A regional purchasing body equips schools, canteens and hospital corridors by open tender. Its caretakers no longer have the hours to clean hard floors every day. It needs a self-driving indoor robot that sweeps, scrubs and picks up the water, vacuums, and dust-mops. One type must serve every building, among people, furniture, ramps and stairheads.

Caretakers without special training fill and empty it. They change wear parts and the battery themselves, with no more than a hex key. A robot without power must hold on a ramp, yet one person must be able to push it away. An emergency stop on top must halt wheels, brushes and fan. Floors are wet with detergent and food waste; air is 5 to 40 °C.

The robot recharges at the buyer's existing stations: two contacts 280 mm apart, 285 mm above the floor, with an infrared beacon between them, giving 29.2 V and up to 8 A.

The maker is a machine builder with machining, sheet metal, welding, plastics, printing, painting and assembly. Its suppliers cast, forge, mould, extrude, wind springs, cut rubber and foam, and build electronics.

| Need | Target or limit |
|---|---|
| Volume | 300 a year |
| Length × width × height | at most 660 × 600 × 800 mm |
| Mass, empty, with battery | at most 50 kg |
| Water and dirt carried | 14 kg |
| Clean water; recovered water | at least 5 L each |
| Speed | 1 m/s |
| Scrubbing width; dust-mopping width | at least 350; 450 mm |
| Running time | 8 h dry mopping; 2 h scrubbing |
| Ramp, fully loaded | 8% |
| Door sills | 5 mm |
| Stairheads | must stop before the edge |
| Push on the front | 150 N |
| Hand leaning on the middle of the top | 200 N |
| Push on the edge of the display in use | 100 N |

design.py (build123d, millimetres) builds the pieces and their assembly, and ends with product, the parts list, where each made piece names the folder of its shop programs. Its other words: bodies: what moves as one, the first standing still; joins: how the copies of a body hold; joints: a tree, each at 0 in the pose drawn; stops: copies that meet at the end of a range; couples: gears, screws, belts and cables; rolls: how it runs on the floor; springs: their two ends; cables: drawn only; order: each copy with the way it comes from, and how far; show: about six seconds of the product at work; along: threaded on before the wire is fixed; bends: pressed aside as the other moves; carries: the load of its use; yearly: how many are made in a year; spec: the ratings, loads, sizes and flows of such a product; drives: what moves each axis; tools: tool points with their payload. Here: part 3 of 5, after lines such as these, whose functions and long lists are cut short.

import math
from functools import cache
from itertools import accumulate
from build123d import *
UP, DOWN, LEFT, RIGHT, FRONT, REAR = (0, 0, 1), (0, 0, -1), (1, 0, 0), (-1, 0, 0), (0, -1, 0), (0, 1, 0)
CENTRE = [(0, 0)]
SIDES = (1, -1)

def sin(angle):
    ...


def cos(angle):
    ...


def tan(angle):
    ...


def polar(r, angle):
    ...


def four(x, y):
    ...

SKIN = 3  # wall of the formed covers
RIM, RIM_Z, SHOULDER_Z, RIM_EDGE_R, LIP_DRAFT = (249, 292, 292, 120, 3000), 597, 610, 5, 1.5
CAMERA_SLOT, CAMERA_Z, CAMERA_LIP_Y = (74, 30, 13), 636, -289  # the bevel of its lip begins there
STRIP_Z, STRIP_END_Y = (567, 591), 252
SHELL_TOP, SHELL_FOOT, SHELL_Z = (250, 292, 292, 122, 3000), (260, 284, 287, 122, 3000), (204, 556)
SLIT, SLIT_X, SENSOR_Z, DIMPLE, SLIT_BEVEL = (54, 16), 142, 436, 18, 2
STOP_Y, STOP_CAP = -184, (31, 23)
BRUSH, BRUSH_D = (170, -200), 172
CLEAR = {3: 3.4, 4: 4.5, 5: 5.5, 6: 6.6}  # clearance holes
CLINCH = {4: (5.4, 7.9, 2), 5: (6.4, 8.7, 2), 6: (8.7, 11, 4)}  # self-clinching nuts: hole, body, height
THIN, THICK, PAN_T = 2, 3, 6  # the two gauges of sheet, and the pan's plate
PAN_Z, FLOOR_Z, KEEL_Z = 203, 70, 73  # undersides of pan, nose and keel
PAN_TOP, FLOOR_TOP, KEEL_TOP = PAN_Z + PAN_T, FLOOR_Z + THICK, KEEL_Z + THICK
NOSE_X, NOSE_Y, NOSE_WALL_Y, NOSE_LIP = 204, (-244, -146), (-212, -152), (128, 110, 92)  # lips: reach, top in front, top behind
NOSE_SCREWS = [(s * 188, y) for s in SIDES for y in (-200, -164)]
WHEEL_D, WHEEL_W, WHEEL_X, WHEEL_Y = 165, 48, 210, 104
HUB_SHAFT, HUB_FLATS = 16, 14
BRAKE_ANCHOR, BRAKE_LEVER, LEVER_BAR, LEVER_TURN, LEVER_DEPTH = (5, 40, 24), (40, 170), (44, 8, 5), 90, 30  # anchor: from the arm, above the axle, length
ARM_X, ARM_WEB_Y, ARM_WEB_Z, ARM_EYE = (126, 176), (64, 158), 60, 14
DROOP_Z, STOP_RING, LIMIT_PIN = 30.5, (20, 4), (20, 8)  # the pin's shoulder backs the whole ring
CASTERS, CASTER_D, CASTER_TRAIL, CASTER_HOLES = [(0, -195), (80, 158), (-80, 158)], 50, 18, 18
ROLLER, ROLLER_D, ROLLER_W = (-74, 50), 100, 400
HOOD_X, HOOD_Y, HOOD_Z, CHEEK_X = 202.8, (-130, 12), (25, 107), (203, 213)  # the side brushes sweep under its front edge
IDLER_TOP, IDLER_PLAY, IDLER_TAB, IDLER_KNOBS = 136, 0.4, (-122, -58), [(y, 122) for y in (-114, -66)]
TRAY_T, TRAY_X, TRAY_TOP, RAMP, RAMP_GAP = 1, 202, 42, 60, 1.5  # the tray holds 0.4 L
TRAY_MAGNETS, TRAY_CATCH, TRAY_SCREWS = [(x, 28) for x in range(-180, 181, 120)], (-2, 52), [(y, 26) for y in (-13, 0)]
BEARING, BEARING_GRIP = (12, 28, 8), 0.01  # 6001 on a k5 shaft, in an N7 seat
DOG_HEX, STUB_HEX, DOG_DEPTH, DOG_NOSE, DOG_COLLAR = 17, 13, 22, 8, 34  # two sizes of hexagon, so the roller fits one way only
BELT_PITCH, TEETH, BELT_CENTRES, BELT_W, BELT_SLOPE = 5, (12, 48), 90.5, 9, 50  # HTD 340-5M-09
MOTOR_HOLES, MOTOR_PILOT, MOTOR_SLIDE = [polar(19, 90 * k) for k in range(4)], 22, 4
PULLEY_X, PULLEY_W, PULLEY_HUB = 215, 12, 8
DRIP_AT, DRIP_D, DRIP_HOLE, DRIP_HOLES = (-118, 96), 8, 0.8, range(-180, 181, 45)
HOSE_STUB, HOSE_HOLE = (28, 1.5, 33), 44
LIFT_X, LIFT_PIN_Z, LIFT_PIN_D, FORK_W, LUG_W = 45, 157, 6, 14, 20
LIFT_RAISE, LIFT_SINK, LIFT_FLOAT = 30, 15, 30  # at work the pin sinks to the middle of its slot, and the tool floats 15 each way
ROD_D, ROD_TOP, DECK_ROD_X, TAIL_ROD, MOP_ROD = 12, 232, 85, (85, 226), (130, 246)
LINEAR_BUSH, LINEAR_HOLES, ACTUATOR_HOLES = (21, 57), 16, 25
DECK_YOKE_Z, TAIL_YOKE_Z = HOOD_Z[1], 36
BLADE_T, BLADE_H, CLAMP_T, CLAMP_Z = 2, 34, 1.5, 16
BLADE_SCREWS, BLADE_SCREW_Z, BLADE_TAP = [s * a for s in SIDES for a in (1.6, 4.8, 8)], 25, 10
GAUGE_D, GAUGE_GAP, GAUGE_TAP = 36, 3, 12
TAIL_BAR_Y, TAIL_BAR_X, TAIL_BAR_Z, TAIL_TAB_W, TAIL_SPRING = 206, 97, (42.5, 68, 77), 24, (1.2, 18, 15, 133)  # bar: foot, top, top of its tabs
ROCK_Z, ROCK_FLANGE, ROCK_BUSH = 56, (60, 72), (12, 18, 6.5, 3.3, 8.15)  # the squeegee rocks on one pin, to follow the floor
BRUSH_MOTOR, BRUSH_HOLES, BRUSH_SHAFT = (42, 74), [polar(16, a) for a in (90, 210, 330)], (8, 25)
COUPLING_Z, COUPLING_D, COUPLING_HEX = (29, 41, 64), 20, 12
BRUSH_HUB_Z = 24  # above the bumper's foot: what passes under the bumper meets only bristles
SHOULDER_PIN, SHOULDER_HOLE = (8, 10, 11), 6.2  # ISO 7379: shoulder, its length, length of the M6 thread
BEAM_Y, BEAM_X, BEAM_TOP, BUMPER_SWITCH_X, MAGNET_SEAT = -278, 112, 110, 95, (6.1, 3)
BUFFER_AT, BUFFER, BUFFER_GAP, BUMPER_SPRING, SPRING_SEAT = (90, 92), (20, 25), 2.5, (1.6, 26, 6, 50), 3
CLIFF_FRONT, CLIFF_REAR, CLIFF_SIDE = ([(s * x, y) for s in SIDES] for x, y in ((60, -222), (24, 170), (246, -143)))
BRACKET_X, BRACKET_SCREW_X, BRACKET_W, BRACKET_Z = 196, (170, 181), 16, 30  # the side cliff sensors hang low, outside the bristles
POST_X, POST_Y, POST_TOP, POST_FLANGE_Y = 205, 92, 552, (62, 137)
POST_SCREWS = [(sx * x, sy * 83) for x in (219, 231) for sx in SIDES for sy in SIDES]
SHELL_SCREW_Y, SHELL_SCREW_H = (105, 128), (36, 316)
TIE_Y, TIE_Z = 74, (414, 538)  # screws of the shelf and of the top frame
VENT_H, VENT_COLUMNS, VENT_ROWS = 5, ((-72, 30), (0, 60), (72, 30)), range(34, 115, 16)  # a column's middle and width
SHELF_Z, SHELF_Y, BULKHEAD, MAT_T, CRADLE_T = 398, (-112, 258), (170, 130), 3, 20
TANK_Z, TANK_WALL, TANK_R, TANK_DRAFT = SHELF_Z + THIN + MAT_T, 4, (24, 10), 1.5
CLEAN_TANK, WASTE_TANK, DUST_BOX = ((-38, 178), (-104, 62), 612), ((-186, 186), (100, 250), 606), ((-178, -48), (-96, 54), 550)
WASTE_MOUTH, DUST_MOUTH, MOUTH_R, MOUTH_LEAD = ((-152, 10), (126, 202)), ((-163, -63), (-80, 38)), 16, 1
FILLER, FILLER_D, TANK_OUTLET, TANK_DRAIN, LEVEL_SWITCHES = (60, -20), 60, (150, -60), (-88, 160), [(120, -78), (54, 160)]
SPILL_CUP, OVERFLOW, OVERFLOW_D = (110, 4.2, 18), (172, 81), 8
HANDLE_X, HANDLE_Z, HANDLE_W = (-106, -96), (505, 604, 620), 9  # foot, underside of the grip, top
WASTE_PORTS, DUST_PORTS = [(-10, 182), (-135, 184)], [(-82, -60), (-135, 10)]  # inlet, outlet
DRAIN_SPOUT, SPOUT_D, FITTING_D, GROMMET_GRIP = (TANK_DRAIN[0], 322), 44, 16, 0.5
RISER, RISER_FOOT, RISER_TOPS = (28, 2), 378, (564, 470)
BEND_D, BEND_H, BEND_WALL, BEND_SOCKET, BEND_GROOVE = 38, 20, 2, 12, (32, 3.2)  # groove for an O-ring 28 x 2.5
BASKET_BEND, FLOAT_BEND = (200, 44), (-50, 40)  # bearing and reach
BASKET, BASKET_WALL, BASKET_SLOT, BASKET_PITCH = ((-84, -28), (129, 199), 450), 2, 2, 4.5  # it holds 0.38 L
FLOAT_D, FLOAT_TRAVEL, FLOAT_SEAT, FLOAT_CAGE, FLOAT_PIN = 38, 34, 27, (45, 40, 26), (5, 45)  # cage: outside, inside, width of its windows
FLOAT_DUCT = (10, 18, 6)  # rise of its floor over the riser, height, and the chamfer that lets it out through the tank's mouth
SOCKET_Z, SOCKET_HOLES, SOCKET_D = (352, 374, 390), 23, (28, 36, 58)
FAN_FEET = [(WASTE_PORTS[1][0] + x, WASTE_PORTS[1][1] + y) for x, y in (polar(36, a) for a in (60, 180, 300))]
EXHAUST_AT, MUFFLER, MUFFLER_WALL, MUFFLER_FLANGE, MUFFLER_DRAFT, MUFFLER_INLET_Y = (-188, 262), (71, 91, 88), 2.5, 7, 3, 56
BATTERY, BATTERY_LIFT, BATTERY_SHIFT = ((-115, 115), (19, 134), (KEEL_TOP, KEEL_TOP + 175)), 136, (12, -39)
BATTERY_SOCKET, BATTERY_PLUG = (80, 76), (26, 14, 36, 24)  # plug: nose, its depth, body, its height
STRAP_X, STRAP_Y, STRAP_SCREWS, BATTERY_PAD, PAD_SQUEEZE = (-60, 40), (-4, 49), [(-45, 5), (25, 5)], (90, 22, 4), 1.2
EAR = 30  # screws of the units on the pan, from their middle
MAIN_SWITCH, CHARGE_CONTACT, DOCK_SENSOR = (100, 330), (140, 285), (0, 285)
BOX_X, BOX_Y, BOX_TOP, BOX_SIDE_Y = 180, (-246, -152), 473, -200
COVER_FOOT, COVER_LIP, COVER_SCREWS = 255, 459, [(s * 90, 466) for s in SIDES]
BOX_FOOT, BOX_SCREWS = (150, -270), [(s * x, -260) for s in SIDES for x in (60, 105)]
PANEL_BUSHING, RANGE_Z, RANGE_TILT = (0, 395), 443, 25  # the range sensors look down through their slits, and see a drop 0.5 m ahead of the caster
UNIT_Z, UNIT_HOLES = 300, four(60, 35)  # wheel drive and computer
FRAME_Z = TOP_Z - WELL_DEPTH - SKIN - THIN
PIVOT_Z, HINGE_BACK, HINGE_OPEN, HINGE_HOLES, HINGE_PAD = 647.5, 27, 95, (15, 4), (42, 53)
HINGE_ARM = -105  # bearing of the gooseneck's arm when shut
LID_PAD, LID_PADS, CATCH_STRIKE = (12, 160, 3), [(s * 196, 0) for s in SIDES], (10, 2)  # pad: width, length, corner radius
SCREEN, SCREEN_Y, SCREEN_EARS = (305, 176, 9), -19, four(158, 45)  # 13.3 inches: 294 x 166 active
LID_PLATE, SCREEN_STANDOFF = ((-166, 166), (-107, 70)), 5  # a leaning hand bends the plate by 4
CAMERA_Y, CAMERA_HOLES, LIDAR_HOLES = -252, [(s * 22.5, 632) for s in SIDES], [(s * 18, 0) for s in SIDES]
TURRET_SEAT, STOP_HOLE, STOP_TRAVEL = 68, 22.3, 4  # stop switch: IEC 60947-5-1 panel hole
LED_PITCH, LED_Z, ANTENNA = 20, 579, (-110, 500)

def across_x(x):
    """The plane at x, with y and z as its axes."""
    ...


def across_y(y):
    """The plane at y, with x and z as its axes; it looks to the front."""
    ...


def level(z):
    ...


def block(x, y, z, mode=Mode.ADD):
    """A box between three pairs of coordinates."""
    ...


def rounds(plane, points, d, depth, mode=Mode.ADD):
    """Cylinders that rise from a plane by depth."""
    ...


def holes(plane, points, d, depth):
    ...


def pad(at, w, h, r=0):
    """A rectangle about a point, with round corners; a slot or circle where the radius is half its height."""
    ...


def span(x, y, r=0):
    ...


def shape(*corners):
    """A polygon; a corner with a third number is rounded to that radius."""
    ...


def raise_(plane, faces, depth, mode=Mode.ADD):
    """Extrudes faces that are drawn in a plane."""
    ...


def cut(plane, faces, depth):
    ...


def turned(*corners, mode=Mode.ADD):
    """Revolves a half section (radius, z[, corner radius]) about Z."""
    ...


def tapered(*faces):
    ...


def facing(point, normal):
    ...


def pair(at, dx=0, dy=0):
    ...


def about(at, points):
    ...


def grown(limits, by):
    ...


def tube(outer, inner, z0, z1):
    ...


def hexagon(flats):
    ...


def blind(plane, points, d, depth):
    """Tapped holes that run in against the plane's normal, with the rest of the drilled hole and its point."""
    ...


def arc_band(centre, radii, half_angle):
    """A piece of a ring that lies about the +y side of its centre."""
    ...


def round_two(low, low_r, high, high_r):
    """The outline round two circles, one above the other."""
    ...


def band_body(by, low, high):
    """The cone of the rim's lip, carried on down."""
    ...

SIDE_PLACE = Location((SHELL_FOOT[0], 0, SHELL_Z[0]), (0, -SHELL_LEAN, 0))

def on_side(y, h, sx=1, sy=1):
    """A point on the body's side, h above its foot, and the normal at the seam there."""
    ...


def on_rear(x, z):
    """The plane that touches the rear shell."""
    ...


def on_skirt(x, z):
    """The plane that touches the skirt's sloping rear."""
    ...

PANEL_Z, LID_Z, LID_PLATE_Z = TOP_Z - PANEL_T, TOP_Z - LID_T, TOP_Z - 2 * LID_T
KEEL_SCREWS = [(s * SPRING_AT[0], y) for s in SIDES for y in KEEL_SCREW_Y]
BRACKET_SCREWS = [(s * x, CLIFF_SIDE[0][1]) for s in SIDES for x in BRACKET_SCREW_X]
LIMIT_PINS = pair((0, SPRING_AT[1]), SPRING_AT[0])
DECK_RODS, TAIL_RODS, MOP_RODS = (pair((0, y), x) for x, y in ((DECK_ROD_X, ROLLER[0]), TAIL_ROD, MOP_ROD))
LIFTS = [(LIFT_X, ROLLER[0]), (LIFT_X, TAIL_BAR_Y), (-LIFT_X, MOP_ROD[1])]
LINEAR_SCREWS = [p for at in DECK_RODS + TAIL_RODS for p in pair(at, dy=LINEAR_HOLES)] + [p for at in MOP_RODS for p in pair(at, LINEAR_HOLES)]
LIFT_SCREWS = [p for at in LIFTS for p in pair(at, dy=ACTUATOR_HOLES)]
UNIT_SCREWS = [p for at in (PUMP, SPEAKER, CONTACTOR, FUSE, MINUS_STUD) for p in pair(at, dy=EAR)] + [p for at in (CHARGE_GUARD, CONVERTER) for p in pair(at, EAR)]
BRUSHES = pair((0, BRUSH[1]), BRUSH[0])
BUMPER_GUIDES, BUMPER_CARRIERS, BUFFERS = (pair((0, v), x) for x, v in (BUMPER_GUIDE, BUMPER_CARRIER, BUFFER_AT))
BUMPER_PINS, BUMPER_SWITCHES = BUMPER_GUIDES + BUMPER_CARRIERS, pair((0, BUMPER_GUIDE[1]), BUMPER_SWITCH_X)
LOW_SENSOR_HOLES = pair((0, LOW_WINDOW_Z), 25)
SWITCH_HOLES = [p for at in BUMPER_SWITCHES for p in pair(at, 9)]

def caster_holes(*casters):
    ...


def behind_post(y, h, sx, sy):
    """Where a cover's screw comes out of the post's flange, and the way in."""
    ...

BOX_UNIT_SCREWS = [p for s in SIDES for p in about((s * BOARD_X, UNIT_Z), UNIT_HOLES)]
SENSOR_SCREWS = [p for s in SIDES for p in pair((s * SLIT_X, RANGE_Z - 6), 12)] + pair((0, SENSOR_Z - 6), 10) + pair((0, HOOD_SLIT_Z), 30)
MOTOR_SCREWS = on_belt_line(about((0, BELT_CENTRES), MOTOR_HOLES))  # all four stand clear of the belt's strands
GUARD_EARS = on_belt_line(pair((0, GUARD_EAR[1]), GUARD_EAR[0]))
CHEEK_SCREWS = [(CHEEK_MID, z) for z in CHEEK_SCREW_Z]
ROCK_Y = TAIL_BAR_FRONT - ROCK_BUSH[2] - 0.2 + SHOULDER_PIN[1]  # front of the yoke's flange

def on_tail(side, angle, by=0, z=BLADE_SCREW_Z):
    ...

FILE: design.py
# ---------------------------------------------------------------- tanks
@cache
def tank_body(size, wall=0):
    """A tank as a solid, drafted both ways from half its height; with a wall, the room inside it."""
    x, y, top = size
    with BuildPart() as body:
        middle = level((TANK_Z + top) / 2) * span(grown(x, -wall), grown(y, -wall), TANK_R[0] - wall)
        extrude(middle, (top - TANK_Z) / 2 - wall, both=True, taper=TANK_DRAFT)
        fillet([e for k in (0, -1) for e in body.faces().sort_by(Axis.Z)[k].edges()], TANK_R[1] - wall)
    return body.part.solid()


def tank(size):
    add(tank_body(size))
    add(tank_body(size, TANK_WALL), mode=Mode.SUBTRACT)


def tank_mouth(mouth, top):
    cut(level(top), span(*mouth, MOUTH_R), -TANK_WALL)
    add(tapered(*(level(top - MOUTH_LEAD + by) * span(*(grown(limits, by) for limits in mouth), MOUTH_R + by) for by in (0, 2))), mode=Mode.SUBTRACT)


@cache
def make_clean_tank():
    with BuildPart() as piece:
        tank(CLEAN_TANK)
        holes(level(CLEAN_TANK[2]), [FILLER], FILLER_D, -TANK_WALL)
        holes(level(CLEAN_TANK[2]), LEVEL_SWITCHES[:1], FITTING_D, -TANK_WALL)
        holes(level(TANK_Z), [TANK_OUTLET], FITTING_D, TANK_WALL)
    return piece.part


@cache
def make_waste_tank():
    with BuildPart() as piece:
        tank(WASTE_TANK)
        tank_mouth(WASTE_MOUTH, WASTE_TANK[2])
        holes(level(WASTE_TANK[2]), LEVEL_SWITCHES[1:], FITTING_D, -TANK_WALL)
        holes(level(TANK_Z), WASTE_PORTS + [TANK_DRAIN], RISER[0] + 0.1, TANK_WALL)
    return piece.part


@cache
def make_dust_box():
    with BuildPart() as piece:
        tank(DUST_BOX)
        tank_mouth(DUST_MOUTH, DUST_BOX[2])
        holes(level(TANK_Z), DUST_PORTS, RISER[0] + 0.1, TANK_WALL)
    return piece.part


OVERFLOW_Z = CLEAN_TANK[2] + 2 + OVERFLOW_D / 2


@cache
def make_spill_cup():
    """A ring of pipe round the filler. What runs over leaves by a hose, ahead of the squeegee."""
    d, wall, height = SPILL_CUP
    with BuildPart() as cup:
        tube(d, d - 2 * wall, 0, height)
        holes(across_y(0), [(0, OVERFLOW_Z - CLEAN_TANK[2])], OVERFLOW_D, -d)
    return cup.part


@cache
def make_dust_handle():
    """It straddles the box, high enough for the lid to slide out under it."""
    (foot, under, top), (_, (front, rear), box_top) = HANDLE_Z, DUST_BOX
    with BuildPart() as handle:
        raise_(across_x(HANDLE_X[0]), span(grown((front, rear), HANDLE_W - 1), (foot - 20, top), 16), HANDLE_X[1] - HANDLE_X[0])
        block(HANDLE_X, (-300, 300), (foot, top), Mode.INTERSECT)
        lean = lambda z: (z - (TANK_Z + box_top) / 2) * tan(TANK_DRAFT)
        cut(across_x(HANDLE_X[0]), shape((front + lean(foot), foot), (rear - lean(foot), foot), (rear - lean(under), under, 10), (front + lean(under), under, 10)), HANDLE_X[1] - HANDLE_X[0])
    return handle.part


GASKET_T, GASKET_W, GASKET_SQUEEZE = 8, 4.5, 1.2
TANK_LID, LID_TAP = (4, 4, 12), 11.2  # lid: overhang, thickness, depth of its plug; the knob's hole is blind


def middle(mouth):
    return tuple(sum(limits) / 2 for limits in mouth)


def mouth_outline(mouth, by):
    return pad((0, 0), *(limits[1] - limits[0] + 2 * by for limits in mouth), MOUTH_R + by)


def tank_lid(mouth):
    """It lies on the tank, and its plug squeezes the gasket against the mouth's edge."""
    overhang, thickness, plug = TANK_LID
    with BuildPart() as lid:
        raise_(level(0), mouth_outline(mouth, overhang), thickness)
        raise_(level(0), mouth_outline(mouth, GASKET_SQUEEZE - GASKET_W), -plug)
        blind(level(thickness), CENTRE, 5, LID_TAP)
    return lid.part


def tank_gasket(mouth):
    with BuildPart() as gasket:
        raise_(level(0), mouth_outline(mouth, GASKET_SQUEEZE), -GASKET_T)
        cut(level(0), mouth_outline(mouth, GASKET_SQUEEZE - GASKET_W), -GASKET_T)
    return gasket.part


@cache
def make_waste_lid():
    return tank_lid(WASTE_MOUTH)


@cache
def make_dust_lid():
    return tank_lid(DUST_MOUTH)


@cache
def make_waste_gasket():
    return tank_gasket(WASTE_MOUTH)


@cache
def make_dust_gasket():
    return tank_gasket(DUST_MOUTH)


def riser(top):
    r, bore, length = RISER[0] / 2, RISER[0] / 2 - RISER[1], top - RISER_FOOT
    with BuildPart() as pipe:
        turned((bore, 0), (r - 0.8, 0), (r, 2), (r, length - 0.8), (r - 0.8, length), (bore, length))
    return pipe.part


@cache
def make_long_riser():
    return riser(RISER_TOPS[0])


@cache
def make_short_riser():
    return riser(RISER_TOPS[1])


@cache
def make_drain_stub():
    """It ends flush with the waste tank's floor, so sludge runs out too."""
    return riser(TANK_Z + TANK_WALL)


@cache
def make_hose_socket():
    """It hangs under the shelf, which closes the groove of its O-ring 28 x 2.5."""
    (end, step, under), (tail, body, flange) = (z - SHELF_Z for z in SOCKET_Z), (d / 2 for d in SOCKET_D)
    seat, bore = RISER[0] / 2 + 0.2, RISER[0] / 2 - RISER[1]
    with BuildPart() as socket:
        turned((bore, end), (tail - 0.8, end), (tail, end + 3), (tail, step), (body, step), (body, under), (flange, under), (flange, 0), (16.1, 0), (16.1, -3.2), (seat, -3.2), (seat, step + 3), (bore, step + 3))
        holes(level(0), pair((0, 0), SOCKET_HOLES), 4, under)
    return socket.part


BEND_PLANES = [Plane(Pos(*at, RISER_TOPS[0]) * Rot(Z=bearing)) for at, (bearing, _) in zip(WASTE_PORTS, (BASKET_BEND, FLOAT_BEND))]
BEND_SEAL_Z, FLOAT_PLANE = RISER_TOPS[0] - BEND_SOCKET / 2, Plane(BEND_PLANES[1].location * Pos(FLOAT_BEND[1], 0, FLOAT_DUCT[0]))
FLOAT_DROP = FLOAT_D / 2 / sin(45) - FLOAT_SEAT / 2 + FLOAT_TRAVEL  # of the resting ball's centre, below its seat
PIN_DROP = FLOAT_DROP + (FLOAT_D + FLOAT_PIN[0]) / 2


def bend_duct(reach, d, height, edge):
    with BuildPart() as duct:
        raise_(level(0), pad((reach / 2, 0), reach + d, d, d / 2), height)
        if edge > 0:
            chamfer(duct.edges().group_by(Axis.Z)[-1], edge)
    return duct.part


def return_bend(plane, reach, mouth, rise=0, height=BEND_H, edge=0):
    """A socket that is pushed onto a riser's top, and a duct that leads over to a mouth in its floor."""
    wall, seat, floor = BEND_WALL, RISER[0] + 0.5, plane.offset(rise)
    add(floor * bend_duct(reach, BEND_D, height, edge))
    rounds(floor, CENTRE, BEND_D, -BEND_SOCKET - rise)
    add(floor.offset(wall) * bend_duct(reach, BEND_D - 2 * wall, height - 2 * wall, edge - wall / 2), mode=Mode.SUBTRACT)
    holes(plane, CENTRE, seat, -BEND_SOCKET)
    add(Solid.make_cone(seat / 2 + 1, seat / 2, 1, plane.offset(-BEND_SOCKET)), mode=Mode.SUBTRACT)
    holes(plane.offset((-BEND_SOCKET - BEND_GROOVE[1]) / 2), CENTRE, *BEND_GROOVE)
    holes(plane, CENTRE, RISER[0] - 2 * RISER[1], rise + wall)
    holes(floor, [(reach, 0)], mouth, wall)

@cache
def make_basket():
    """Water drains through its slots and air leaves over its rim, so a full basket doesn't choke the fan. Its shut side shields the float."""
    (x, y, foot), top, wall = BASKET, RISER_TOPS[0], BASKET_WALL
    row = lambda limits: [sum(limits) / 2 + k * BASKET_PITCH for n in [int((limits[1] - limits[0] - 18) / 2 / BASKET_PITCH)] for k in range(-n, n + 1)]
    slots = lambda along, spans: [span(grown((at, at), BASKET_SLOT / 2), limits) for at in row(along) for limits in spans]
    tiers = [(foot + 6, foot + 48), (foot + 54, foot + 96)]
    with BuildPart() as basket:
        raise_(level(foot), span(x, y, 8), top - foot)
        cut(level(foot + wall), span(grown(x, -wall), grown(y, -wall), 8 - wall), top - foot)
        cut(across_y(y[1]), slots(x, tiers), y[1] - y[0])
        cut(across_x(x[1]), slots(y, tiers), -wall)
        cut(level(foot), slots(x, [grown(y, -8)]), wall)
        return_bend(BEND_PLANES[0], BASKET_BEND[1], BEND_D - 2 * BEND_WALL - 2)
    return basket.part


@cache
def make_float_cage():
    """The ball rests on a pin between four ribs, below the air's way. Water above the full switch lifts it onto its seat, 10 above the risers' tops."""
    (outer, inner, window), port, depth = FLOAT_CAGE, RISER[0] - 2 * RISER[1], PIN_DROP + 6
    with BuildPart() as cage:
        rounds(FLOAT_PLANE.offset(-depth), CENTRE, outer, depth + BEND_WALL)
        for angle in range(45, 360, 90):
            side = Plane(FLOAT_PLANE.location * Rot(Z=angle) * across_x(0).location)
            cut(side, span((-window / 2, window / 2), (12 - depth, -3), 2), outer)
        return_bend(BEND_PLANES[1], FLOAT_BEND[1], port, *FLOAT_DUCT)
        holes(FLOAT_PLANE, CENTRE, inner, -depth)
        add(Solid.make_cone(FLOAT_SEAT / 2, port / 2, (FLOAT_SEAT - port) / 2, FLOAT_PLANE), mode=Mode.SUBTRACT)
        holes(Plane(FLOAT_PLANE.location * across_y(outer / 2).location), [(0, -PIN_DROP)], FLOAT_PIN[0] - 0.1, outer)
    return cage.part


# ---------------------------------------------------------------- exhaust
# The plane that touches the right side panel inside, in the middle of its vents: x points to the rear, z inward.
VENT_FACE = Plane(Rot(Z=180) * SIDE_PLACE * Plane((-SKIN - 0.05, 0, sum(VENT_ROWS) / len(VENT_ROWS)), FRONT, RIGHT).location)
MUFFLER_INLET = VENT_FACE.to_local_coords(Vector(EXHAUST_AT[0], MUFFLER_INLET_Y, EXHAUST_AT[1]))


def muffler_outline(by):
    return pad((0, 0), MUFFLER[0] - 2 * by, MUFFLER[1] - 2 * by, 10 - by)


@cache
def muffler_body(wall=0):
    """The muffler's cup as a solid; with a wall, the room inside it."""
    with BuildPart() as body:
        extrude(muffler_outline(wall), MUFFLER[2] - wall, taper=MUFFLER_DRAFT)
        fillet(body.faces().sort_by(Axis.Z)[-1].edges(), 4 - wall)
    return body.part.solid()


def panel_curve():
    """The side panel's inner face, as the muffler sees it, with all that lies outside it."""
    r, half = SHELL_FOOT[4] - SKIN, MUFFLER[1]
    return Solid.extrude(across_y(half) * arc_band((0, -r), (r, r + 30), 2).rotate(Axis.Z, 180), Vector(0, -2 * half, 0))


@cache
def make_muffler():
    """An expansion chamber. Its floor drains out through the lowest vent."""
    (x, y, z), wall, r = MUFFLER_INLET, MUFFLER_WALL, HOSE_STUB[0] / 2
    root, length = Plane((MUFFLER[0] / 2 - 10, y, z), z_dir=LEFT), x - MUFFLER[0] / 2 + 10
    draft = length * tan(0.6)
    with BuildPart() as muffler:
        add(muffler_body())
        add(tapered(*(level(h) * muffler_outline(by) for h, by in ((0, -MUFFLER_FLANGE), (wall - 0.3, -MUFFLER_FLANGE), (wall, 1)))))
        fillet([e for e in muffler.edges(Select.NEW) if e.bounding_box().min.Z > 1], 1.2)
        add(Solid.make_cone(r + draft, r, length, root))
        fillet(muffler.edges(Select.NEW), 1)
        add(muffler_body(wall), mode=Mode.SUBTRACT)
        add(Solid.make_cone(r - 2 - draft, r - 2, length, root), mode=Mode.SUBTRACT)
        add(panel_curve(), mode=Mode.SUBTRACT)
    return muffler.part


# ---------------------------------------------------------------- standard parts
@cache
def make_screw(d, length):
    """ISO 7380 button head."""
    r, h, key = {3: (2.85, 1.65, 2), 4: (3.8, 2.2, 2.5), 5: (4.75, 2.75, 3), 6: (5.25, 3.3, 4)}[d]
    with BuildPart() as screw:
        turned((0, -length), (0.38 * d, -length), (d / 2, 0.12 * d - length), (d / 2, 0), (r, 0), (r, 0.2 * h), (0.8 * r, 0.65 * h), (0.5 * r, h), (0, h))
        cut(level(h), hexagon(key), -0.7 * h)
    return screw.part


@cache
def make_set_screw(d, length):
    with BuildPart() as screw:
        turned((0, -length), (0.38 * d, -length), (d / 2, 0.12 * d - length), (d / 2, 0), (0, 0))
        cut(level(0), hexagon(d / 2), -0.4 * length)
    return screw.part


@cache
def make_shoulder_screw():
    """ISO 7379, from its shoulder's seat."""
    d, length, stud = SHOULDER_PIN
    with BuildPart() as screw:
        turned((0, -stud), (2.4, -stud), (3, 0.6 - stud), (3, 0), (d / 2, 0), (d / 2, length), (6.5, length), (6.5, length + 5.5, 0.5), (0, length + 5.5))
        cut(level(length + 5.5), hexagon(4), -3.3)
    return screw.part


@cache
def make_buffer():
    d, height = BUFFER
    with BuildPart() as buffer:
        turned((0, -10), (3, -10), (3, 0), (d / 2, 0), (d / 2, height, 2), (0, height))
    return buffer.part


@cache
def make_nut(d, flats, height):
    with BuildPart() as nut:
        raise_(level(0), hexagon(flats), height)
        holes(level(0), CENTRE, d, height)
    return nut.part


@cache
def make_ring(outer, inner, z0, z1):
    """A washer, an insert, a standoff or a bearing's ring."""
    with BuildPart() as ring:
        tube(outer, inner, z0, z1)
    return ring.part


@cache
def make_clip(groove, outer, thickness):
    """DIN 6799, open toward +y."""
    with BuildPart() as clip:
        tube(outer, groove, 0, thickness)
        cut(level(0), shape((-0.42 * groove, 0), (0.42 * groove, 0), (0.42 * groove, 0.4 * groove), (0.6 * groove, outer), (-0.6 * groove, outer), (-0.42 * groove, 0.4 * groove)), thickness)
    return clip.part


@cache
def make_clinch_nut(d):
    hole, body, height = CLINCH[d]
    with BuildPart() as nut:
        turned((d / 2, -0.9), (hole / 2, -0.9), (hole / 2, 0), (body / 2, 0), (body / 2, height), (d / 2, height))
    return nut.part


@cache
def make_o_ring():
    with BuildPart() as ring:
        Torus(RISER[0] / 2 + 1.25, 1.25)
    return ring.part


@cache
def make_float_pin():
    """ISO 8740; its three grooves are left undrawn"""
    with BuildPart() as pin:
        rounds(level(0), CENTRE, *FLOAT_PIN)
        chamfer(pin.edges().filter_by(GeomType.CIRCLE), 0.5)
    return pin.part


@cache
def make_float_ball():
    with BuildPart() as ball:
        Sphere(FLOAT_D / 2)
    return ball.part


@cache
def make_magnet():
    with BuildPart() as magnet:
        rounds(level(0), CENTRE, 6, 3)
    return magnet.part


@cache
def make_grommet(hole, bore, wall):
    r = hole / 2
    with BuildPart() as grommet:
        turned((bore / 2, 2), (r + 2, 2, 1), (r + 2, 0), (r, 0), (r, -wall), (r + 0.8, -wall), (r - 0.5, -wall - 2), (bore / 2, -wall - 2))
    return grommet.part


@cache
def make_knob(stud):
    with BuildPart() as knob:
        turned((0, -stud), (2, -stud), (2.5, 0.5 - stud), (2.5, 0), (6, 0), (6, 9), (14, 12), (14, 21, 2), (0, 21))
        holes(level(9), [polar(16, 60 * k) for k in range(6)], 10, 12)
    return knob.part


# ---------------------------------------------------------------- bought drives and wheels
HUB_FACE = WHEEL_X - WHEEL_W / 2 - ARM_X[1]


@cache
def make_hub_stator():
    a, (out, up, length) = HUB_FACE, BRAKE_ANCHOR
    with BuildPart() as stator:
        rounds(level(0), CENTRE, HUB_SHAFT, -22)
        block((-9, 9), (-HUB_FLATS / 2, HUB_FLATS / 2), (-22, 0), Mode.INTERSECT)
        turned((0, 0), (12, 0), (12, a + 8), (55, a + 8), (55, a + 38), (12, a + 38), (12, a + 43), (0, a + 43))
        block((-6, 6), (0, up), (out - 3, out + 3))
        rounds(across_x(-length / 2), [(up, out)], 8, length)  # the brake's release cable enters at either end
    return stator.part


@cache
def make_release_case():
    """The quadrant on its flange stops the lever both ways."""
    length, width, height = LEVER_BAR
    with BuildPart() as case:
        raise_(level(2), span((-length / 2, -width / 2), (width / 2, length / 2)), height - 2)
        rounds(level(0), CENTRE, length, height, Mode.INTERSECT)
        turned((0, -LEVER_DEPTH), (11, -LEVER_DEPTH), (11, 0), (length / 2, 0), (length / 2, 2), (3.05, 2), (3.05, -10), (0, -10))
    return case.part


@cache
def make_release_lever():
    length, width, height = LEVER_BAR
    with BuildPart() as lever:
        rounds(level(-9.95), CENTRE, 6, 12)
        raise_(level(2.05), pad((0, 0), length, width, 3), height)
    return lever.part


@cache
def make_hub_rotor():
    a, b, r = HUB_FACE, HUB_FACE + WHEEL_W, WHEEL_D / 2 - 15
    with BuildPart() as rotor:
        turned((12.05, a), (24, a), (28, a + 3), (r - 6, a + 3), (r - 4, a), (r, a), (r, b), (r - 4, b), (r - 8, b - 3), (28, b - 3), (24, b), (0, b), (0, a + 43.1), (12.05, a + 43.1), (12.05, a + 39), (56, a + 39), (56, a + 7.9), (12.05, a + 7.9))
    return rotor.part


@cache
def make_tyre():
    a, b, r = HUB_FACE, HUB_FACE + WHEEL_W, WHEEL_D / 2
    grooves = [p for z in (a + 12, a + 23, a + 34) for p in ((r, z), (r - 2.5, z), (r - 2.5, z + 2.5), (r, z + 2.5))]
    with BuildPart() as tyre:
        turned((r - 15, a), (r, a, 7), *grooves, (r, b, 7), (r - 15, b))
    return tyre.part


@cache
def make_caster_plate():
    with BuildPart() as plate:
        raise_(level(FLOOR_Z), pad((0, 0), 48, 48, 6), -3)
        turned((0, 53), (7, 53), (7, 55.9), (4, 55.9), (4, 61), (16, 61), (16, 67), (0, 67))
        holes(level(FLOOR_Z), four(CASTER_HOLES, CASTER_HOLES), CLEAR[5], -3)
    return plate.part


@cache
def make_caster_fork():
    axle = (CASTER_TRAIL, CASTER_D / 2)
    with BuildPart() as fork:
        tube(34, 8.1, 56, 60.95)
        for s in SIDES:
            raise_(across_x(s * 10.2), shape((-10, 58), (axle[0] - 8, axle[1] - 8, 6), (axle[0] + 11, axle[1] - 8, 6), (11, 58)), s * 2.5)
        rounds(across_x(-11), [axle], 6, 22)
    return fork.part


@cache
def make_caster_wheel():
    with BuildPart() as wheel:
        turned((3.05, -10), (CASTER_D / 2, -10, 4), (CASTER_D / 2, 10, 4), (3.05, 10))
    return wheel.part


@cache
def make_gauge_stud():
    with BuildPart() as stud:
        raise_(level(0), hexagon(13), 3)
        turned((0, -10), (3, -10), (3, 0), (4, 0), (4, 11.2), (6, 11.2), (6, 13), (0, 13))
    return stud.part


@cache
def make_gauge_wheel():
    with BuildPart() as wheel:
        turned((4.03, 3.1), (GAUGE_D / 2, 3.1, 3), (GAUGE_D / 2, 13, 3), (6.5, 13), (6.5, 11.1), (4.03, 11.1))
    return wheel.part


def roller_socket(flats):
    """The room in a roller's end: a funnel, then a hexagon whose flats begin as points and so turn the dog into line."""
    r, depth = flats / 2 / cos(30) + 0.15, DOG_DEPTH + DOG_NOSE + 1
    key = shape((0, -4), (r / 2 + 0.3, -12), (r / 2 + 0.3, -depth), (-r / 2 - 0.3, -depth), (-r / 2 - 0.3, -12))
    with BuildPart() as room:
        turned((0, 0), (r + 5, 0), (r, -4), (r, -depth), (0, -depth))
        for k in range(6):
            cut(Plane((0, 0, 0), polar(1, 60 * k + 120), polar(1, 60 * k + 30)).offset(flats / 2 + 0.075), key, 3)
    return room.part


@cache
def make_roller_brush():
    sockets = [Rot(Z=70) * place * roller_socket(flats) for place, flats in ((Pos(Z=ROLLER_W / 2), DOG_HEX), (Pos(Z=-ROLLER_W / 2) * Rot(X=180), STUB_HEX))]
    with BuildPart() as roller:
        rows = Face(Wire.make_polygon([polar(r, 45 * k + a) for k in range(8) for r, a in ((28, -9), (ROLLER_D / 2, -4), (ROLLER_D / 2, 4), (28, 9))]))
        half = Solid.extrude_linear_with_rotation(rows, (0, 0, 0), (0, 0, ROLLER_W / 2), 70)
        add([half, half.mirror(Plane.XY)])
        add(sockets, mode=Mode.SUBTRACT)
    return roller.part


@cache
def make_roller_motor():
    with BuildPart() as motor:
        turned((0, -100), (28.5, -100, 3), (28.5, 0), (MOTOR_PILOT / 2, 0), (MOTOR_PILOT / 2, 2), (4.03, 2), (4.03, -20.1), (0, -20.1))
        holes(level(0), MOTOR_HOLES, 4, -8)
    return motor.part


def flatted_shaft(z0, z1, flat):
    rounds(level(z0), CENTRE, 7.98, z1 - z0)
    block((-4, 4), (3.5, 4), flat, Mode.SUBTRACT)


@cache
def make_roller_motor_shaft():
    with BuildPart() as shaft:
        flatted_shaft(-20, 32, (16, 32))
    return shaft.part


PULLEY_R = [teeth * BELT_PITCH / math.pi / 2 - 0.57 for teeth in TEETH]


def pulley(k, hub, bore, screw):
    rounds(level(0), CENTRE, 2 * PULLEY_R[k], PULLEY_W)
    holes(level(0), [polar(PULLEY_R[k] - 0.6, 360 * n / TEETH[k]) for n in range(TEETH[k])], 3.1, PULLEY_W)
    rounds(level(PULLEY_W), CENTRE, hub, PULLEY_HUB)
    holes(across_y(0), [(0, PULLEY_W + PULLEY_HUB / 2)], screw, -hub)
    holes(level(0), CENTRE, bore, PULLEY_W + PULLEY_HUB)


@cache
def make_motor_pulley():
    with BuildPart() as wheel:
        pulley(0, 20, 8, 4)
        for z in (0, PULLEY_W - 1):
            tube(23, 8, z, z + 1)
    return wheel.part


@cache
def make_roller_pulley():
    with BuildPart() as wheel:
        pulley(1, 30, BEARING[0] + 0.04, 5)
        tube(16, BEARING[0] + 0.04, CHEEK_X[0] + BEARING[2] - PULLEY_X, 0)
    return wheel.part


@cache
def make_belt():
    loop = lambda by: round_two((0, 0), PULLEY_R[1] + by, (0, BELT_CENTRES), PULLEY_R[0] + by)
    with BuildPart() as belt:
        raise_(level(0), loop(1.2), BELT_W)
        cut(level(0), loop(0), BELT_W)
    return belt.part


@cache
def make_brush_motor():
    d, h = BRUSH_MOTOR
    with BuildPart() as motor:
        turned((4.03, -3), (8, -3), (8, 0), (d / 2, 0), (d / 2, 28), (18, 28), (18, h, 2), (0, h), (0, 12.1), (4.03, 12.1))
        holes(level(0), BRUSH_HOLES, 4, 8)
    return motor.part


@cache
def make_brush_motor_shaft():
    with BuildPart() as shaft:
        flatted_shaft(-BRUSH_SHAFT[1], 12, (-BRUSH_SHAFT[1], -9))
    return shaft.part


@cache
def make_side_brush():
    (foot, step, _), low = COUPLING_Z, BRUSH_HUB_Z
    with BuildPart() as brush:
        turned((0, low), (24, low), (33, low + 9), (33, low + 12), (14, step - 0.5), (0, step - 0.5))
        cut(level(foot), hexagon(COUPLING_HEX + 0.15), step)
        holes(level(foot), CENTRE, MAGNET_SEAT[0], -MAGNET_SEAT[1])
        tuft = tapered(across_x(26) * pad((0, low + 7), 1.9, 3), across_x(BRUSH_D / 2) * pad((0, 0.6), 1.2, 1.2))
        add([Rot(Z=6 * k) * tuft for k in range(60)])
    return brush.part


@cache
def make_actuator():
    with BuildPart() as case:
        raise_(level(0), pad((0, 0), 40, 62, 8), 6)
        turned((0, 6), (18, 6), (18, 145, 3), (0, 145))
        holes(level(0), CENTRE, 16.1, 76)
        holes(level(0), pair((0, 0), dy=ACTUATOR_HOLES), CLEAR[4], 6)
    return case.part


@cache
def make_actuator_rod():
    with BuildPart() as rod:
        rounds(level(-8), CENTRE, 16, 105)
        for s in SIDES:
            block((-9, 9), (s * FORK_W / 2, s * 9), (-8, 8), Mode.SUBTRACT)
        block((-9, 9), (-THICK / 2 - 0.3, THICK / 2 + 0.3), (-8, LIFT_FLOAT + 11), Mode.SUBTRACT)
        holes(across_y(9), CENTRE, LIFT_PIN_D + 0.1, 18)
    return rod.part


@cache
def make_linear_bushing():
    d, length = LINEAR_BUSH
    with BuildPart() as bushing:
        raise_(level(0), pad((0, 0), 27, 42, 14), 6)
        rounds(level(6), CENTRE, d, -length)
        holes(level(6), CENTRE, ROD_D + 0.03, -length)
        holes(level(6), pair((0, 0), dy=LINEAR_HOLES), CLEAR[4], -6)
    return bushing.part


# ---------------------------------------------------------------- bought units for air and water
FAN_Z, VALVE_Z = PAN_TOP + 15, 285
FAN_OUTLET_Y = WASTE_PORTS[1][1] - 62
FAN_PEG = (0, -36)  # clocks the valve on the fan's spigot


@cache
def make_fan_mount():
    with BuildPart() as mount:
        turned((0, -PAN_T), (2, -PAN_T), (2, 0), (7.5, 0), (7.5, 15), (3 + GROMMET_GRIP / 2, 15), (3 + GROMMET_GRIP / 2, 22), (2.5, 23), (0, 23))
    return mount.part


@cache
def make_fan():
    h, spout, mouth = VALVE_Z - FAN_Z, (EXHAUST_AT[0] - WASTE_PORTS[1][0], EXHAUST_AT[1] - FAN_Z), across_y(FAN_OUTLET_Y - WASTE_PORTS[1][1])
    with BuildPart() as fan:
        turned((0, 0), (46, 0), (46, 30), (48, 32), (48, h - 4), (44, h), (15, h), (15, h + 10), (13, h + 10), (13, h - 10), (0, h - 10))
        rounds(level(h), [FAN_PEG], 8, 7)
        raise_(across_y(0), pad((spout[0] + 4, spout[1]), 42, 34, 12), 44)
        rounds(mouth, [spout], HOSE_STUB[0], -20)
        holes(mouth, [spout], HOSE_STUB[0] - 4, -50)
        holes(level(0), [(x - WASTE_PORTS[1][0], y - WASTE_PORTS[1][1]) for x, y in FAN_FEET], 6, 9)
    return fan.part


VALVE_PORT_Z = 330


@cache
def make_air_valve():
    reach, top = DUST_PORTS[1][1] - WASTE_PORTS[1][1], VALVE_PORT_Z - VALVE_Z
    with BuildPart() as valve:
        rounds(level(0), [(0, 0), (0, reach)], 34, 34)
        block((-15, 15), (reach, 0), (0, 34))
        block((-15, -45), (-62, -22), (2, 32))
        rounds(level(34), [(0, 0), (0, reach)], SOCKET_D[0], top - 34)
        cut(level(11), span((-13, 13), (reach - 13, 13), 13), 20)
        holes(level(20), [(0, 0), (0, reach)], 24, top)
        holes(level(0), CENTRE, 29.9, 11)
        holes(level(0), [FAN_PEG], 8.1, 8)
    return valve.part


def footed(width, length, height, r):
    """A unit on a foot plate with two screw holes."""
    raise_(level(0), pad((0, 0), width, 2 * EAR + 12, 6), 3)
    raise_(level(3), pad((0, 0), width, length, r), height - 3)
    holes(level(0), pair((0, 0), dy=EAR), CLEAR[4], 3)


@cache
def make_pump():
    with BuildPart() as pump:
        footed(46, 46, 30, 6)
        rounds(level(30), CENTRE, 44, 24)
        rounds(level(54), pair((0, 0), 12), 6, 10)
    return pump.part


@cache
def make_tank_outlet():
    r = (FITTING_D + GROMMET_GRIP) / 2
    with BuildPart() as outlet:
        turned((0, 24), (r - 1, 24), (r - 1, TANK_WALL + 3), (r + 0.5, TANK_WALL + 0.5), (r, TANK_WALL + 0.5), (r, 0), (14, 0), (14, -4), (10, -4), (10, -17), (9, -18), (0, -18))
    return outlet.part


TANK_SOCKET_Z = SHELF_Z - 32


@cache
def make_tank_socket():
    """It snaps into the shelf, and opens the valve of the clean tank as that is set down."""
    end = TANK_SOCKET_Z - SHELF_Z
    with BuildPart() as socket:
        turned((0, -14), (10, -14), (10, -0.5), (11, 0.5), (14.5, 0.5), (14.5, THIN + 2), (21, THIN + 2), (21, THIN), (18, THIN), (18, 0), (18.6, 0), (17, -3), (13, -3), (13, -20), (3, -20), (3, end), (0, end))
    return socket.part


@cache
def make_drain_valve():
    """It ends the waste tank's stretch hose. It is pulled out of its grommet by the bar in its cup, held over a bucket and turned open."""
    r = (SPOUT_D - 6 + GROMMET_GRIP) / 2
    with BuildPart() as valve:
        turned((0, -14), (r - 2, -14), (r - 2, 5), (r + 5, 5, 1), (r + 5, 2), (r, 2), (r, -22), (14, -28), (14, -42), (11, -42), (11, -20), (0, -20))
        block((-2.5, 2.5), (1 - r, r - 1), (-14, 5))
    return valve.part


@cache
def make_level_switch(stem):
    r = (FITTING_D + GROMMET_GRIP) / 2
    with BuildPart() as switch:
        turned((0, 6), (12, 6), (12, 0), (r, 0), (r, -TANK_WALL - 0.5), (r + 0.5, -TANK_WALL - 0.5), (r - 1, -8), (4, -8), (4, 20 - stem), (7.5, 20 - stem), (7.5, -stem), (0, -stem))
    return switch.part


@cache
def make_filler_cap():
    r = (FILLER_D + GROMMET_GRIP) / 2
    with BuildPart() as cap:
        turned((0, 4), (r + 5, 4), (r + 5, 0), (r, 0), (r, -TANK_WALL - 0.5), (r + 0.4, -TANK_WALL - 1.5), (r - 1, -9), (r - 3, -9), (r - 3, 0), (0, 0))
        raise_(level(4), pad((0, 0), 56, 10, 5), 12)
    return cap.part


@cache
def make_filter():
    """A cartridge whose rubber sleeve is pushed onto the top of a riser."""
    r, outer, height, slots = (RISER[0] - GROMMET_GRIP) / 2, 25, 60, 16
    with BuildPart() as cartridge:
        turned((r, -15), (outer, -15), (outer, height, 3), (0, height), (0, height - 3), (outer - 3, height - 3), (outer - 3, 3), (12, 3), (12, 0), (r, 0))
        for k in range(slots):
            cut(Plane((0, 0, 0), polar(1, 360 * k / slots + 90), polar(1, 360 * k / slots)).offset(outer - 5), pad((0, height / 2), 4, height - 12), 6)
    return cartridge.part


@cache
def make_drip_elbow():
    with BuildPart() as elbow:
        rounds(level(0), CENTRE, 12, 17)
        rounds(across_y(0), [(0, 12)], 9, -16)
        holes(level(0), CENTRE, DRIP_D - GROMMET_GRIP, 10)
        holes(level(0), CENTRE, 4, 14)
        holes(across_y(0), [(0, 12)], 4, -16)
    return elbow.part


@cache
def make_drip_plug():
    with BuildPart() as plug:
        turned((0, 1.5), (DRIP_D / 2 - 0.1, 1.5), (DRIP_D / 2 - 0.1, 0), (3.15, 0), (3.15, -8), (0, -8))
    return plug.part


# ---------------------------------------------------------------- bought electrics
PLUG_REACH, PLUG_SEATS = 30, {"data": -13, "minus": -6, "plus": 2, "charge": 10}  # its leads leave to the left


def plug_nose(plane, at, mode=Mode.ADD):
    """Round, with a key."""
    d, depth, *_ = BATTERY_PLUG
    rounds(plane, [at], d, -depth, mode)
    raise_(plane, pad((at[0] - d / 2, at[1]), 5, 4), -depth, mode)


@cache
def make_battery():
    """All its contacts lie deep in one socket; it is carried by the handle on its top."""
    x, y, (z0, z1) = BATTERY
    with BuildPart() as battery:
        raise_(level(z0), span(x, y, 6), z1 - z0)
        fillet(battery.faces().sort_by(Axis.Z)[-1].edges(), 3)
        plug_nose(level(z1), BATTERY_SOCKET, Mode.SUBTRACT)
        cut(level(z1), span((-45, 45), grown((sum(y) / 2,) * 2, 24), 12), -14)
        raise_(across_y(sum(y) / 2 + 10), shape((-58, z1), (-46, z1), (-40, z1 + 6), (40, z1 + 6), (46, z1), (58, z1), (44, z1 + 9), (-44, z1 + 9)), 20)
    return battery.part


@cache
def make_battery_plug():
    _, _, d, height = BATTERY_PLUG
    with BuildPart() as body:
        rounds(level(0), CENTRE, d, height)
        block((0, PLUG_REACH), (1 - d / 2, d / 2 - 1), (4, height - 4))
        plug_nose(level(0), (0, 0))
    return body.part


@cache
def make_minus_stud():
    with BuildPart() as stud:
        footed(22, 46, 20, 3)
        rounds(level(20), CENTRE, 8, 8)
    return stud.part


@cache
def make_contactor():
    with BuildPart() as contactor:
        footed(44, 46, 52, 8)
        rounds(level(52), pair((0, 0), dy=12), 8, 10)
    return contactor.part


@cache
def make_fuse_holder():
    with BuildPart() as holder:
        footed(22, 46, 20, 3)
        rounds(level(20), pair((0, 0), dy=15), 8, 8)
    return holder.part


@cache
def make_charge_guard():
    with BuildPart() as guard:
        footed(30, 46, 20, 3)
        rounds(level(20), pair((0, 0), dy=15), 8, 8)
    return guard.part


@cache
def make_converter():
    with BuildPart() as converter:
        footed(58, 46, 22, 3)
    return converter.part


@cache
def make_speaker():
    with BuildPart() as speaker:
        footed(48, 48, 26, 23)
        holes(level(26), CENTRE, 38, -3)
    return speaker.part


def module(width, height, depth, screws, d):
    """A case that is screwed on from behind."""
    raise_(level(0), pad((0, 0), width, height, 3), depth)
    holes(level(0), screws, d, 8)


@cache
def make_wheel_drive():
    with BuildPart() as drive:
        module(150, 97, 31, UNIT_HOLES, 4)
        cut(level(31), [pad((12 * k, 20), 6, 44) for k in range(-5, 6)], -6)
    return drive.part


@cache
def make_computer():
    with BuildPart() as computer:
        module(150, 97, 34, UNIT_HOLES, 4)
        cut(level(34), [pad((10 * k, -20), 5, 44) for k in range(-6, 7)], -8)
    return computer.part


@cache
def make_range_sensor():
    with BuildPart() as sensor:
        module(56, 24, 26, pair((0, -6), 12), 3)
        cut(across_x(-28), shape((12, 26), (-12, 26), (-12, 26 - 24 * tan(RANGE_TILT))), 56)
    return sensor.part


@cache
def make_ultrasonic_sensor():
    with BuildPart() as sensor:
        module(32, 26, 24, pair((0, -6), 10), 3)
        rounds(level(24), CENTRE, DIMPLE - 0.6, 18)
    return sensor.part


@cache
def make_line_laser():
    with BuildPart() as sensor:
        module(88, 16, 40, pair((0, 0), 30), 3)
    return sensor.part


@cache
def make_low_sensor():
    with BuildPart() as sensor:
        module(66, 32, 28, pair((0, 0), 25), 3)
    return sensor.part


@cache
def make_camera():
    with BuildPart() as camera:
        module(88, 24, 28, about((0, -CAMERA_Z), CAMERA_HOLES), 3)
        holes(level(28), [(x, 0) for x in (-25, 0, 25)], 10, -1.5)
    return camera.part


def eyed(height, barrel):
    """A small case with a barrel through the sheet, and one screw beside it."""
    raise_(level(0), span((-8, 8), (-7, 16), 2), height)
    rounds(level(0), CENTRE, 8, barrel)
    holes(level(0), [(0, 11)], 3, math.copysign(7, height))


@cache
def make_cliff_sensor():
    with BuildPart() as sensor:
        eyed(12, -THICK)
    return sensor.part


@cache
def make_push_latch():
    with BuildPart() as latch:
        eyed(-18, LID_Z - FRAME_Z)
    return latch.part


@cache
def make_magnetic_catch():
    """It ends just short of its strike, so the pads alone bear the lid until a leaning hand bends it."""
    with BuildPart() as catch:
        eyed(-18, LID_Z - FRAME_Z - 0.5)
    return catch.part


@cache
def make_catch_strike():
    with BuildPart() as strike:
        rounds(level(0), CENTRE, *CATCH_STRIKE)
    return strike.part


@cache
def make_bumper_switch():
    with BuildPart() as switch:
        raise_(level(0), pad((0, 0), 26, 12, 2), 5)
        rounds(level(-THICK), CENTRE, 8, 20)
        holes(level(0), pair((0, 0), 9), CLEAR[3], 5)
    return switch.part


@cache
def make_dock_sensor():
    with BuildPart() as sensor:
        turned((0, -30), (11, -30), (11, 0), (15, 0), (15, 3, 1), (9, 3), (9, 2), (0, 2))
    return sensor.part


@cache
def make_lidar_base():
    with BuildPart() as base:
        turned((0, 0), (27, 0), (27, 24), (5.03, 24), (5.03, 11.9), (0, 11.9))
        holes(level(0), LIDAR_HOLES, 3, 7)
    return base.part


@cache
def make_lidar_head():
    with BuildPart() as head:
        turned((0, 12), (5, 12), (5, 24.5), (26, 24.5), (26, 58, 3), (0, 58))
        holes(across_y(-22), pair((0, 42), 8), 11, 6)
    return head.part


@cache
def make_stop_switch():
    with BuildPart() as switch:
        turned((0, -50), (11, -50), (11, 0), (16, 0), (16, 3), (6.05, 3), (6.05, -10), (0, -10))
    return switch.part


@cache
def make_stop_button():
    (d, h), low = STOP_CAP, 3 + STOP_TRAVEL
    with BuildPart() as button:
        turned((0, -5), (6, -5), (6, low), (d / 2, low), (d / 2, h, 1.5), (0, h))
    return button.part


@cache
def make_main_switch():
    with BuildPart() as switch:
        turned((0, -36), (11, -36), (11, 0), (17, 0), (17, 2), (0, 2))
        raise_(level(2), pad((0, 0), 7, 28, 3), 4)
    return switch.part


@cache
def make_led_strip():
    with BuildPart() as strip:
        add(band_body(2 * SKIN + 0.02, LED_Z - 5, LED_Z + 5))
        add(band_body(2 * SKIN + 2, LED_Z - 6, LED_Z + 6), mode=Mode.SUBTRACT)
        block((-300, 300), (-STRIP_END_Y - 8, -310), (RIM_Z, SHELL_Z[1]), Mode.INTERSECT)
    return strip.part


@cache
def make_antenna():
    with BuildPart() as antenna:
        turned((0, 0), (24, 0), (24, 14, 6), (0, 14))
    return antenna.part


@cache
def make_screen():
    w, h, depth = SCREEN
    with BuildPart() as screen:
        raise_(level(0), pad((0, 0), w, h, 3), -depth)
        raise_(level(0), [pad(at, 14, 14, 3) for at in SCREEN_EARS], -2)
        cut(level(-depth), pad((0, 0), 294, 166), 0.5)
        holes(level(0), SCREEN_EARS, CLEAR[3], -2)
    return screen.part


@cache
def make_hinge_base():
    under = FRAME_Z - PIVOT_Z
    with BuildPart() as base:
        raise_(level(under), span((-20, 20), (-11, 10), 2), -3)
        rounds(across_x(-9), CENTRE, 8, 18)
        block((-5.1, 5.1), (-6, 10), (-5, 5), Mode.SUBTRACT)
        rounds(across_x(-6), CENTRE, 4, 12)
        holes(level(under), pair((0, HINGE_HOLES[1]), HINGE_HOLES[0]), 3, -3)
    return base.part


@cache
def make_hinge_arm():
    top, side = LID_Z - PIVOT_Z, across_x(-5)
    with BuildPart() as arm:
        rounds(side, CENTRE, 8, 10)
        raise_(side, [Rot(Z=HINGE_ARM) * span((0, 34), (-2, 2)), Rot(Z=-140) * arc_band((0, 0), (31, 35), 59)], 10)
        raise_(level(top), span((-6, 6), (31, 59), 1), -3)
        holes(side, CENTRE, 4.04, 10)
        holes(level(top), [(0, y) for y in HINGE_PAD], CLEAR[3], -3)
    return arm.part


# ---------------------------------------------------------------- places
def at_level(z, points):
    return [(*p, z) for p in points]


def at_y(y, points):
    return [(x, y, z) for x, z in points]


def at_x(x, points):
    return [(x, *p) for p in points]


def outward(s, x, at):
    """On the left (1) or right (-1), with z outward and y up."""
    return Plane((s * x, *at), (0, s, 0), (s, 0, 0)).location


def forward(x, y, z):
    return Plane((x, y, z), LEFT, FRONT).location


def downward(x, y, z):
    return Plane((x, y, z), LEFT, DOWN).location


def rearward(x, y, z):
    return Plane((x, y, z), RIGHT, REAR).location


HUB = (WHEEL_Y, WHEEL_D / 2)
ROLLER_TURN, BELT_TURN = Rot(Z=-70), Rot(Z=BELT_SLOPE - 90)  # the first lines the roller's sockets up with the dogs
DUST_TOP, WASTE_TOP = (*middle(DUST_MOUTH), DUST_BOX[2]), (*middle(WASTE_MOUTH), WASTE_TANK[2])
CONTACT_PLACES = [on_rear(s * CHARGE_CONTACT[0], CHARGE_CONTACT[1]) for s in SIDES]
SPOUT_PLACE, PANEL_PLACES = on_rear(*DRAIN_SPOUT), [on_rear(*at) for at in (MAIN_SWITCH, DOCK_SENSOR)]
BULKHEAD_Y, SCREEN_Z = SHELF_Y[0] - 2 * THIN, LID_PLATE_Z - SCREEN_STANDOFF
CLIFF_SENSORS = [(CLIFF_FRONT, FLOOR_TOP), (CLIFF_REAR, KEEL_TOP), (CLIFF_SIDE, BRACKET_Z + THICK)]
SKIRT_PLACE = Pos(Z=-0.1)
LEVER_PLACE = Plane(SKIRT_PLACE * on_skirt(*BRAKE_LEVER).location)
POSTS = {"Post A-1": (1, 1), "Post A-2": (-1, -1), "Post B-1": (-1, 1), "Post B-2": (1, -1)}
FITTED = []  # (group, piece, place) of each screw, nut and insert; z of the place points the way it comes from


def fix(group, piece, way, points):
    FITTED.extend((group, piece, facing(p, way).location) for p in points)

for name, screws, casters, floor in (("keel", KEEL_SCREWS, CASTERS[1:], KEEL_Z), ("nose", NOSE_SCREWS, CASTERS[:1], FLOOR_Z)):
    fix(name, "Screw M6x16", UP, at_level(PAN_TOP, screws))
    fix(f"{name} nuts", "Clinch nut M6", DOWN, at_level(PAN_Z - THICK, screws))
    fix(f"{name} casters", "Screw M5x10", DOWN, at_level(floor - 3, caster_holes(*casters)))
    fix(f"{name} nuts", "Clinch nut M5", UP, at_level(floor + THICK, caster_holes(*casters)))
fix("nose nuts", "Clinch nut M6", REAR, at_y(NOSE_Y[0] + THICK, BUFFERS))
for name, corner in POSTS.items():
    fix(f"{name} nuts", "Clinch nut M4", behind_post(0, 0, *corner)[1], [behind_post(y, h, *corner)[0] for y in SHELL_SCREW_Y for h in SHELL_SCREW_H])
fix("strap washers", "Washer M4", UP, at_level(PAN_TOP + THIN, STRAP_SCREWS))
fix("strap", "Screw M4x8", UP, at_level(PAN_TOP + THIN + 0.8, STRAP_SCREWS))
fix("limit pins", "Screw M6x16", UP, at_level(PAN_TOP, LIMIT_PINS))
fix("droop stops", "Screw M5x10", DOWN, at_level(DROOP_Z - STOP_RING[1] - 1.2, LIMIT_PINS))
fix("brush motors", "Screw M4x8", DOWN, at_level(FLOOR_Z, [p for at in BRUSHES for p in about(at, BRUSH_HOLES)]))
fix("front cliff", "Screw M3x8", DOWN, at_level(FLOOR_Z, about((0, 11), CLIFF_FRONT)))
fix("rear cliff", "Screw M3x8", DOWN, at_level(KEEL_Z, about((0, 11), CLIFF_REAR)))
fix("side cliff", "Screw M3x8", DOWN, [(x - s * 11, y, BRACKET_Z) for s, (x, y) in zip(SIDES, CLIFF_SIDE)])
fix("cliff brackets", "Screw M4x8", DOWN, at_level(PAN_Z - THICK, BRACKET_SCREWS))
fix("bumper switches", "Screw M3x8", UP, at_level(FLOOR_TOP + 5, SWITCH_HOLES))
fix("bumper nuts", "Pin nut", UP, at_level(FLOOR_TOP, BUMPER_PINS))
fix("squeegee nut", "Pin nut", REAR, [(0, ROCK_Y + THICK, ROCK_Z)])
fix("low sensor", "Screw M3x8", REAR, at_y(NOSE_Y[0] + THICK, LOW_SENSOR_HOLES))
for side in SIDES:
    for group, z in zip(("shelf", "top frame"), TIE_Z):
        fix(group, "Screw M5x8", (side, 0, 0), at_x(side * (POST_X + THIN), pair((0, z), TIE_Y)))
        fix(f"{group} nuts", "Clinch nut M5", (-side, 0, 0), at_x(side * (POST_X - THIN), pair((0, z), TIE_Y)))
    for end, shell in zip(SIDES, ("rear shell", "front shell")):
        for group, y in zip(("side panels", shell), SHELL_SCREW_Y):
            fix(group, "Screw M4x8", on_side(y, 0, side, end)[1], [on_side(y, h, side, end)[0] for h in SHELL_SCREW_H])
    for angle in BLADE_SCREWS:
        point, normal = on_tail(side, angle, BLADE_T + CLAMP_T)
        fix("blades", "Screw M4x12", normal, [point])
for way, y in zip((FRONT, REAR), HOOD_Y):
    fix("drive cheek", "Screw M4x10", way, at_y(y, CHEEK_SCREWS))
fix("idler knobs", "Star knob", RIGHT, at_x(-CHEEK_X[1], IDLER_KNOBS))
fix("hood nuts", "Clinch nut M5", LEFT, at_x(THIN - CHEEK_X[0], IDLER_KNOBS))
fix("tray inserts", "Insert", LEFT, at_x(-TRAY_X, TRAY_SCREWS))
fix("tray handle", "Screw M3x6", LEFT, at_x(TRAY_T - TRAY_X, TRAY_SCREWS))
fix("roller motor", "Screw M4x16", LEFT, at_x(CHEEK_X[1], MOTOR_SCREWS))
fix("guard", "Screw M4x10", LEFT, at_x(CHEEK_X[1] + 3, GUARD_EARS))
fix("deck rods", "Screw M6x16", DOWN, at_level(HOOD_Z[1] - THIN, DECK_RODS))
fix("tail rods", "Screw M6x16", DOWN, at_level(TAIL_BAR_Z[2] - THICK, TAIL_RODS))
fix("mop rods", "Screw M6x16", DOWN, at_level(DECK_YOKE_Z, MOP_RODS))
for name, screws in (("linear bushings", LINEAR_SCREWS), ("actuators", LIFT_SCREWS)):
    fix(f"{name} washers", "Washer M4", UP, at_level(PAN_TOP + 6, screws))
    fix(name, "Screw M4x12", UP, at_level(PAN_TOP + 6.8, screws))
for name, way, (x, y) in zip(("deck", "tail", "mop"), (FRONT, REAR, REAR), LIFTS):
    fix(f"{name} pin", "Screw M6x25", way, [(x, y + way[1] * FORK_W / 2, LIFT_PIN_Z)])
fix("units", "Screw M4x10", UP, at_level(PAN_TOP + 3, UNIT_SCREWS))
fix("posts", "Screw M4x8", UP, at_level(PAN_TOP + THIN, POST_SCREWS))
fix("panel", "Screw M4x8", UP, at_level(PAN_TOP + THIN, BOX_SCREWS))
fix("panel units", "Screw M4x8", FRONT, at_y(BOX_Y[0], BOX_UNIT_SCREWS))
fix("panel sensors", "Screw M3x8", REAR, at_y(BOX_Y[0] + THIN, SENSOR_SCREWS))
fix("splash cover", "Screw M4x8", FRONT, at_y(BOX_Y[0] - THIN, COVER_SCREWS))
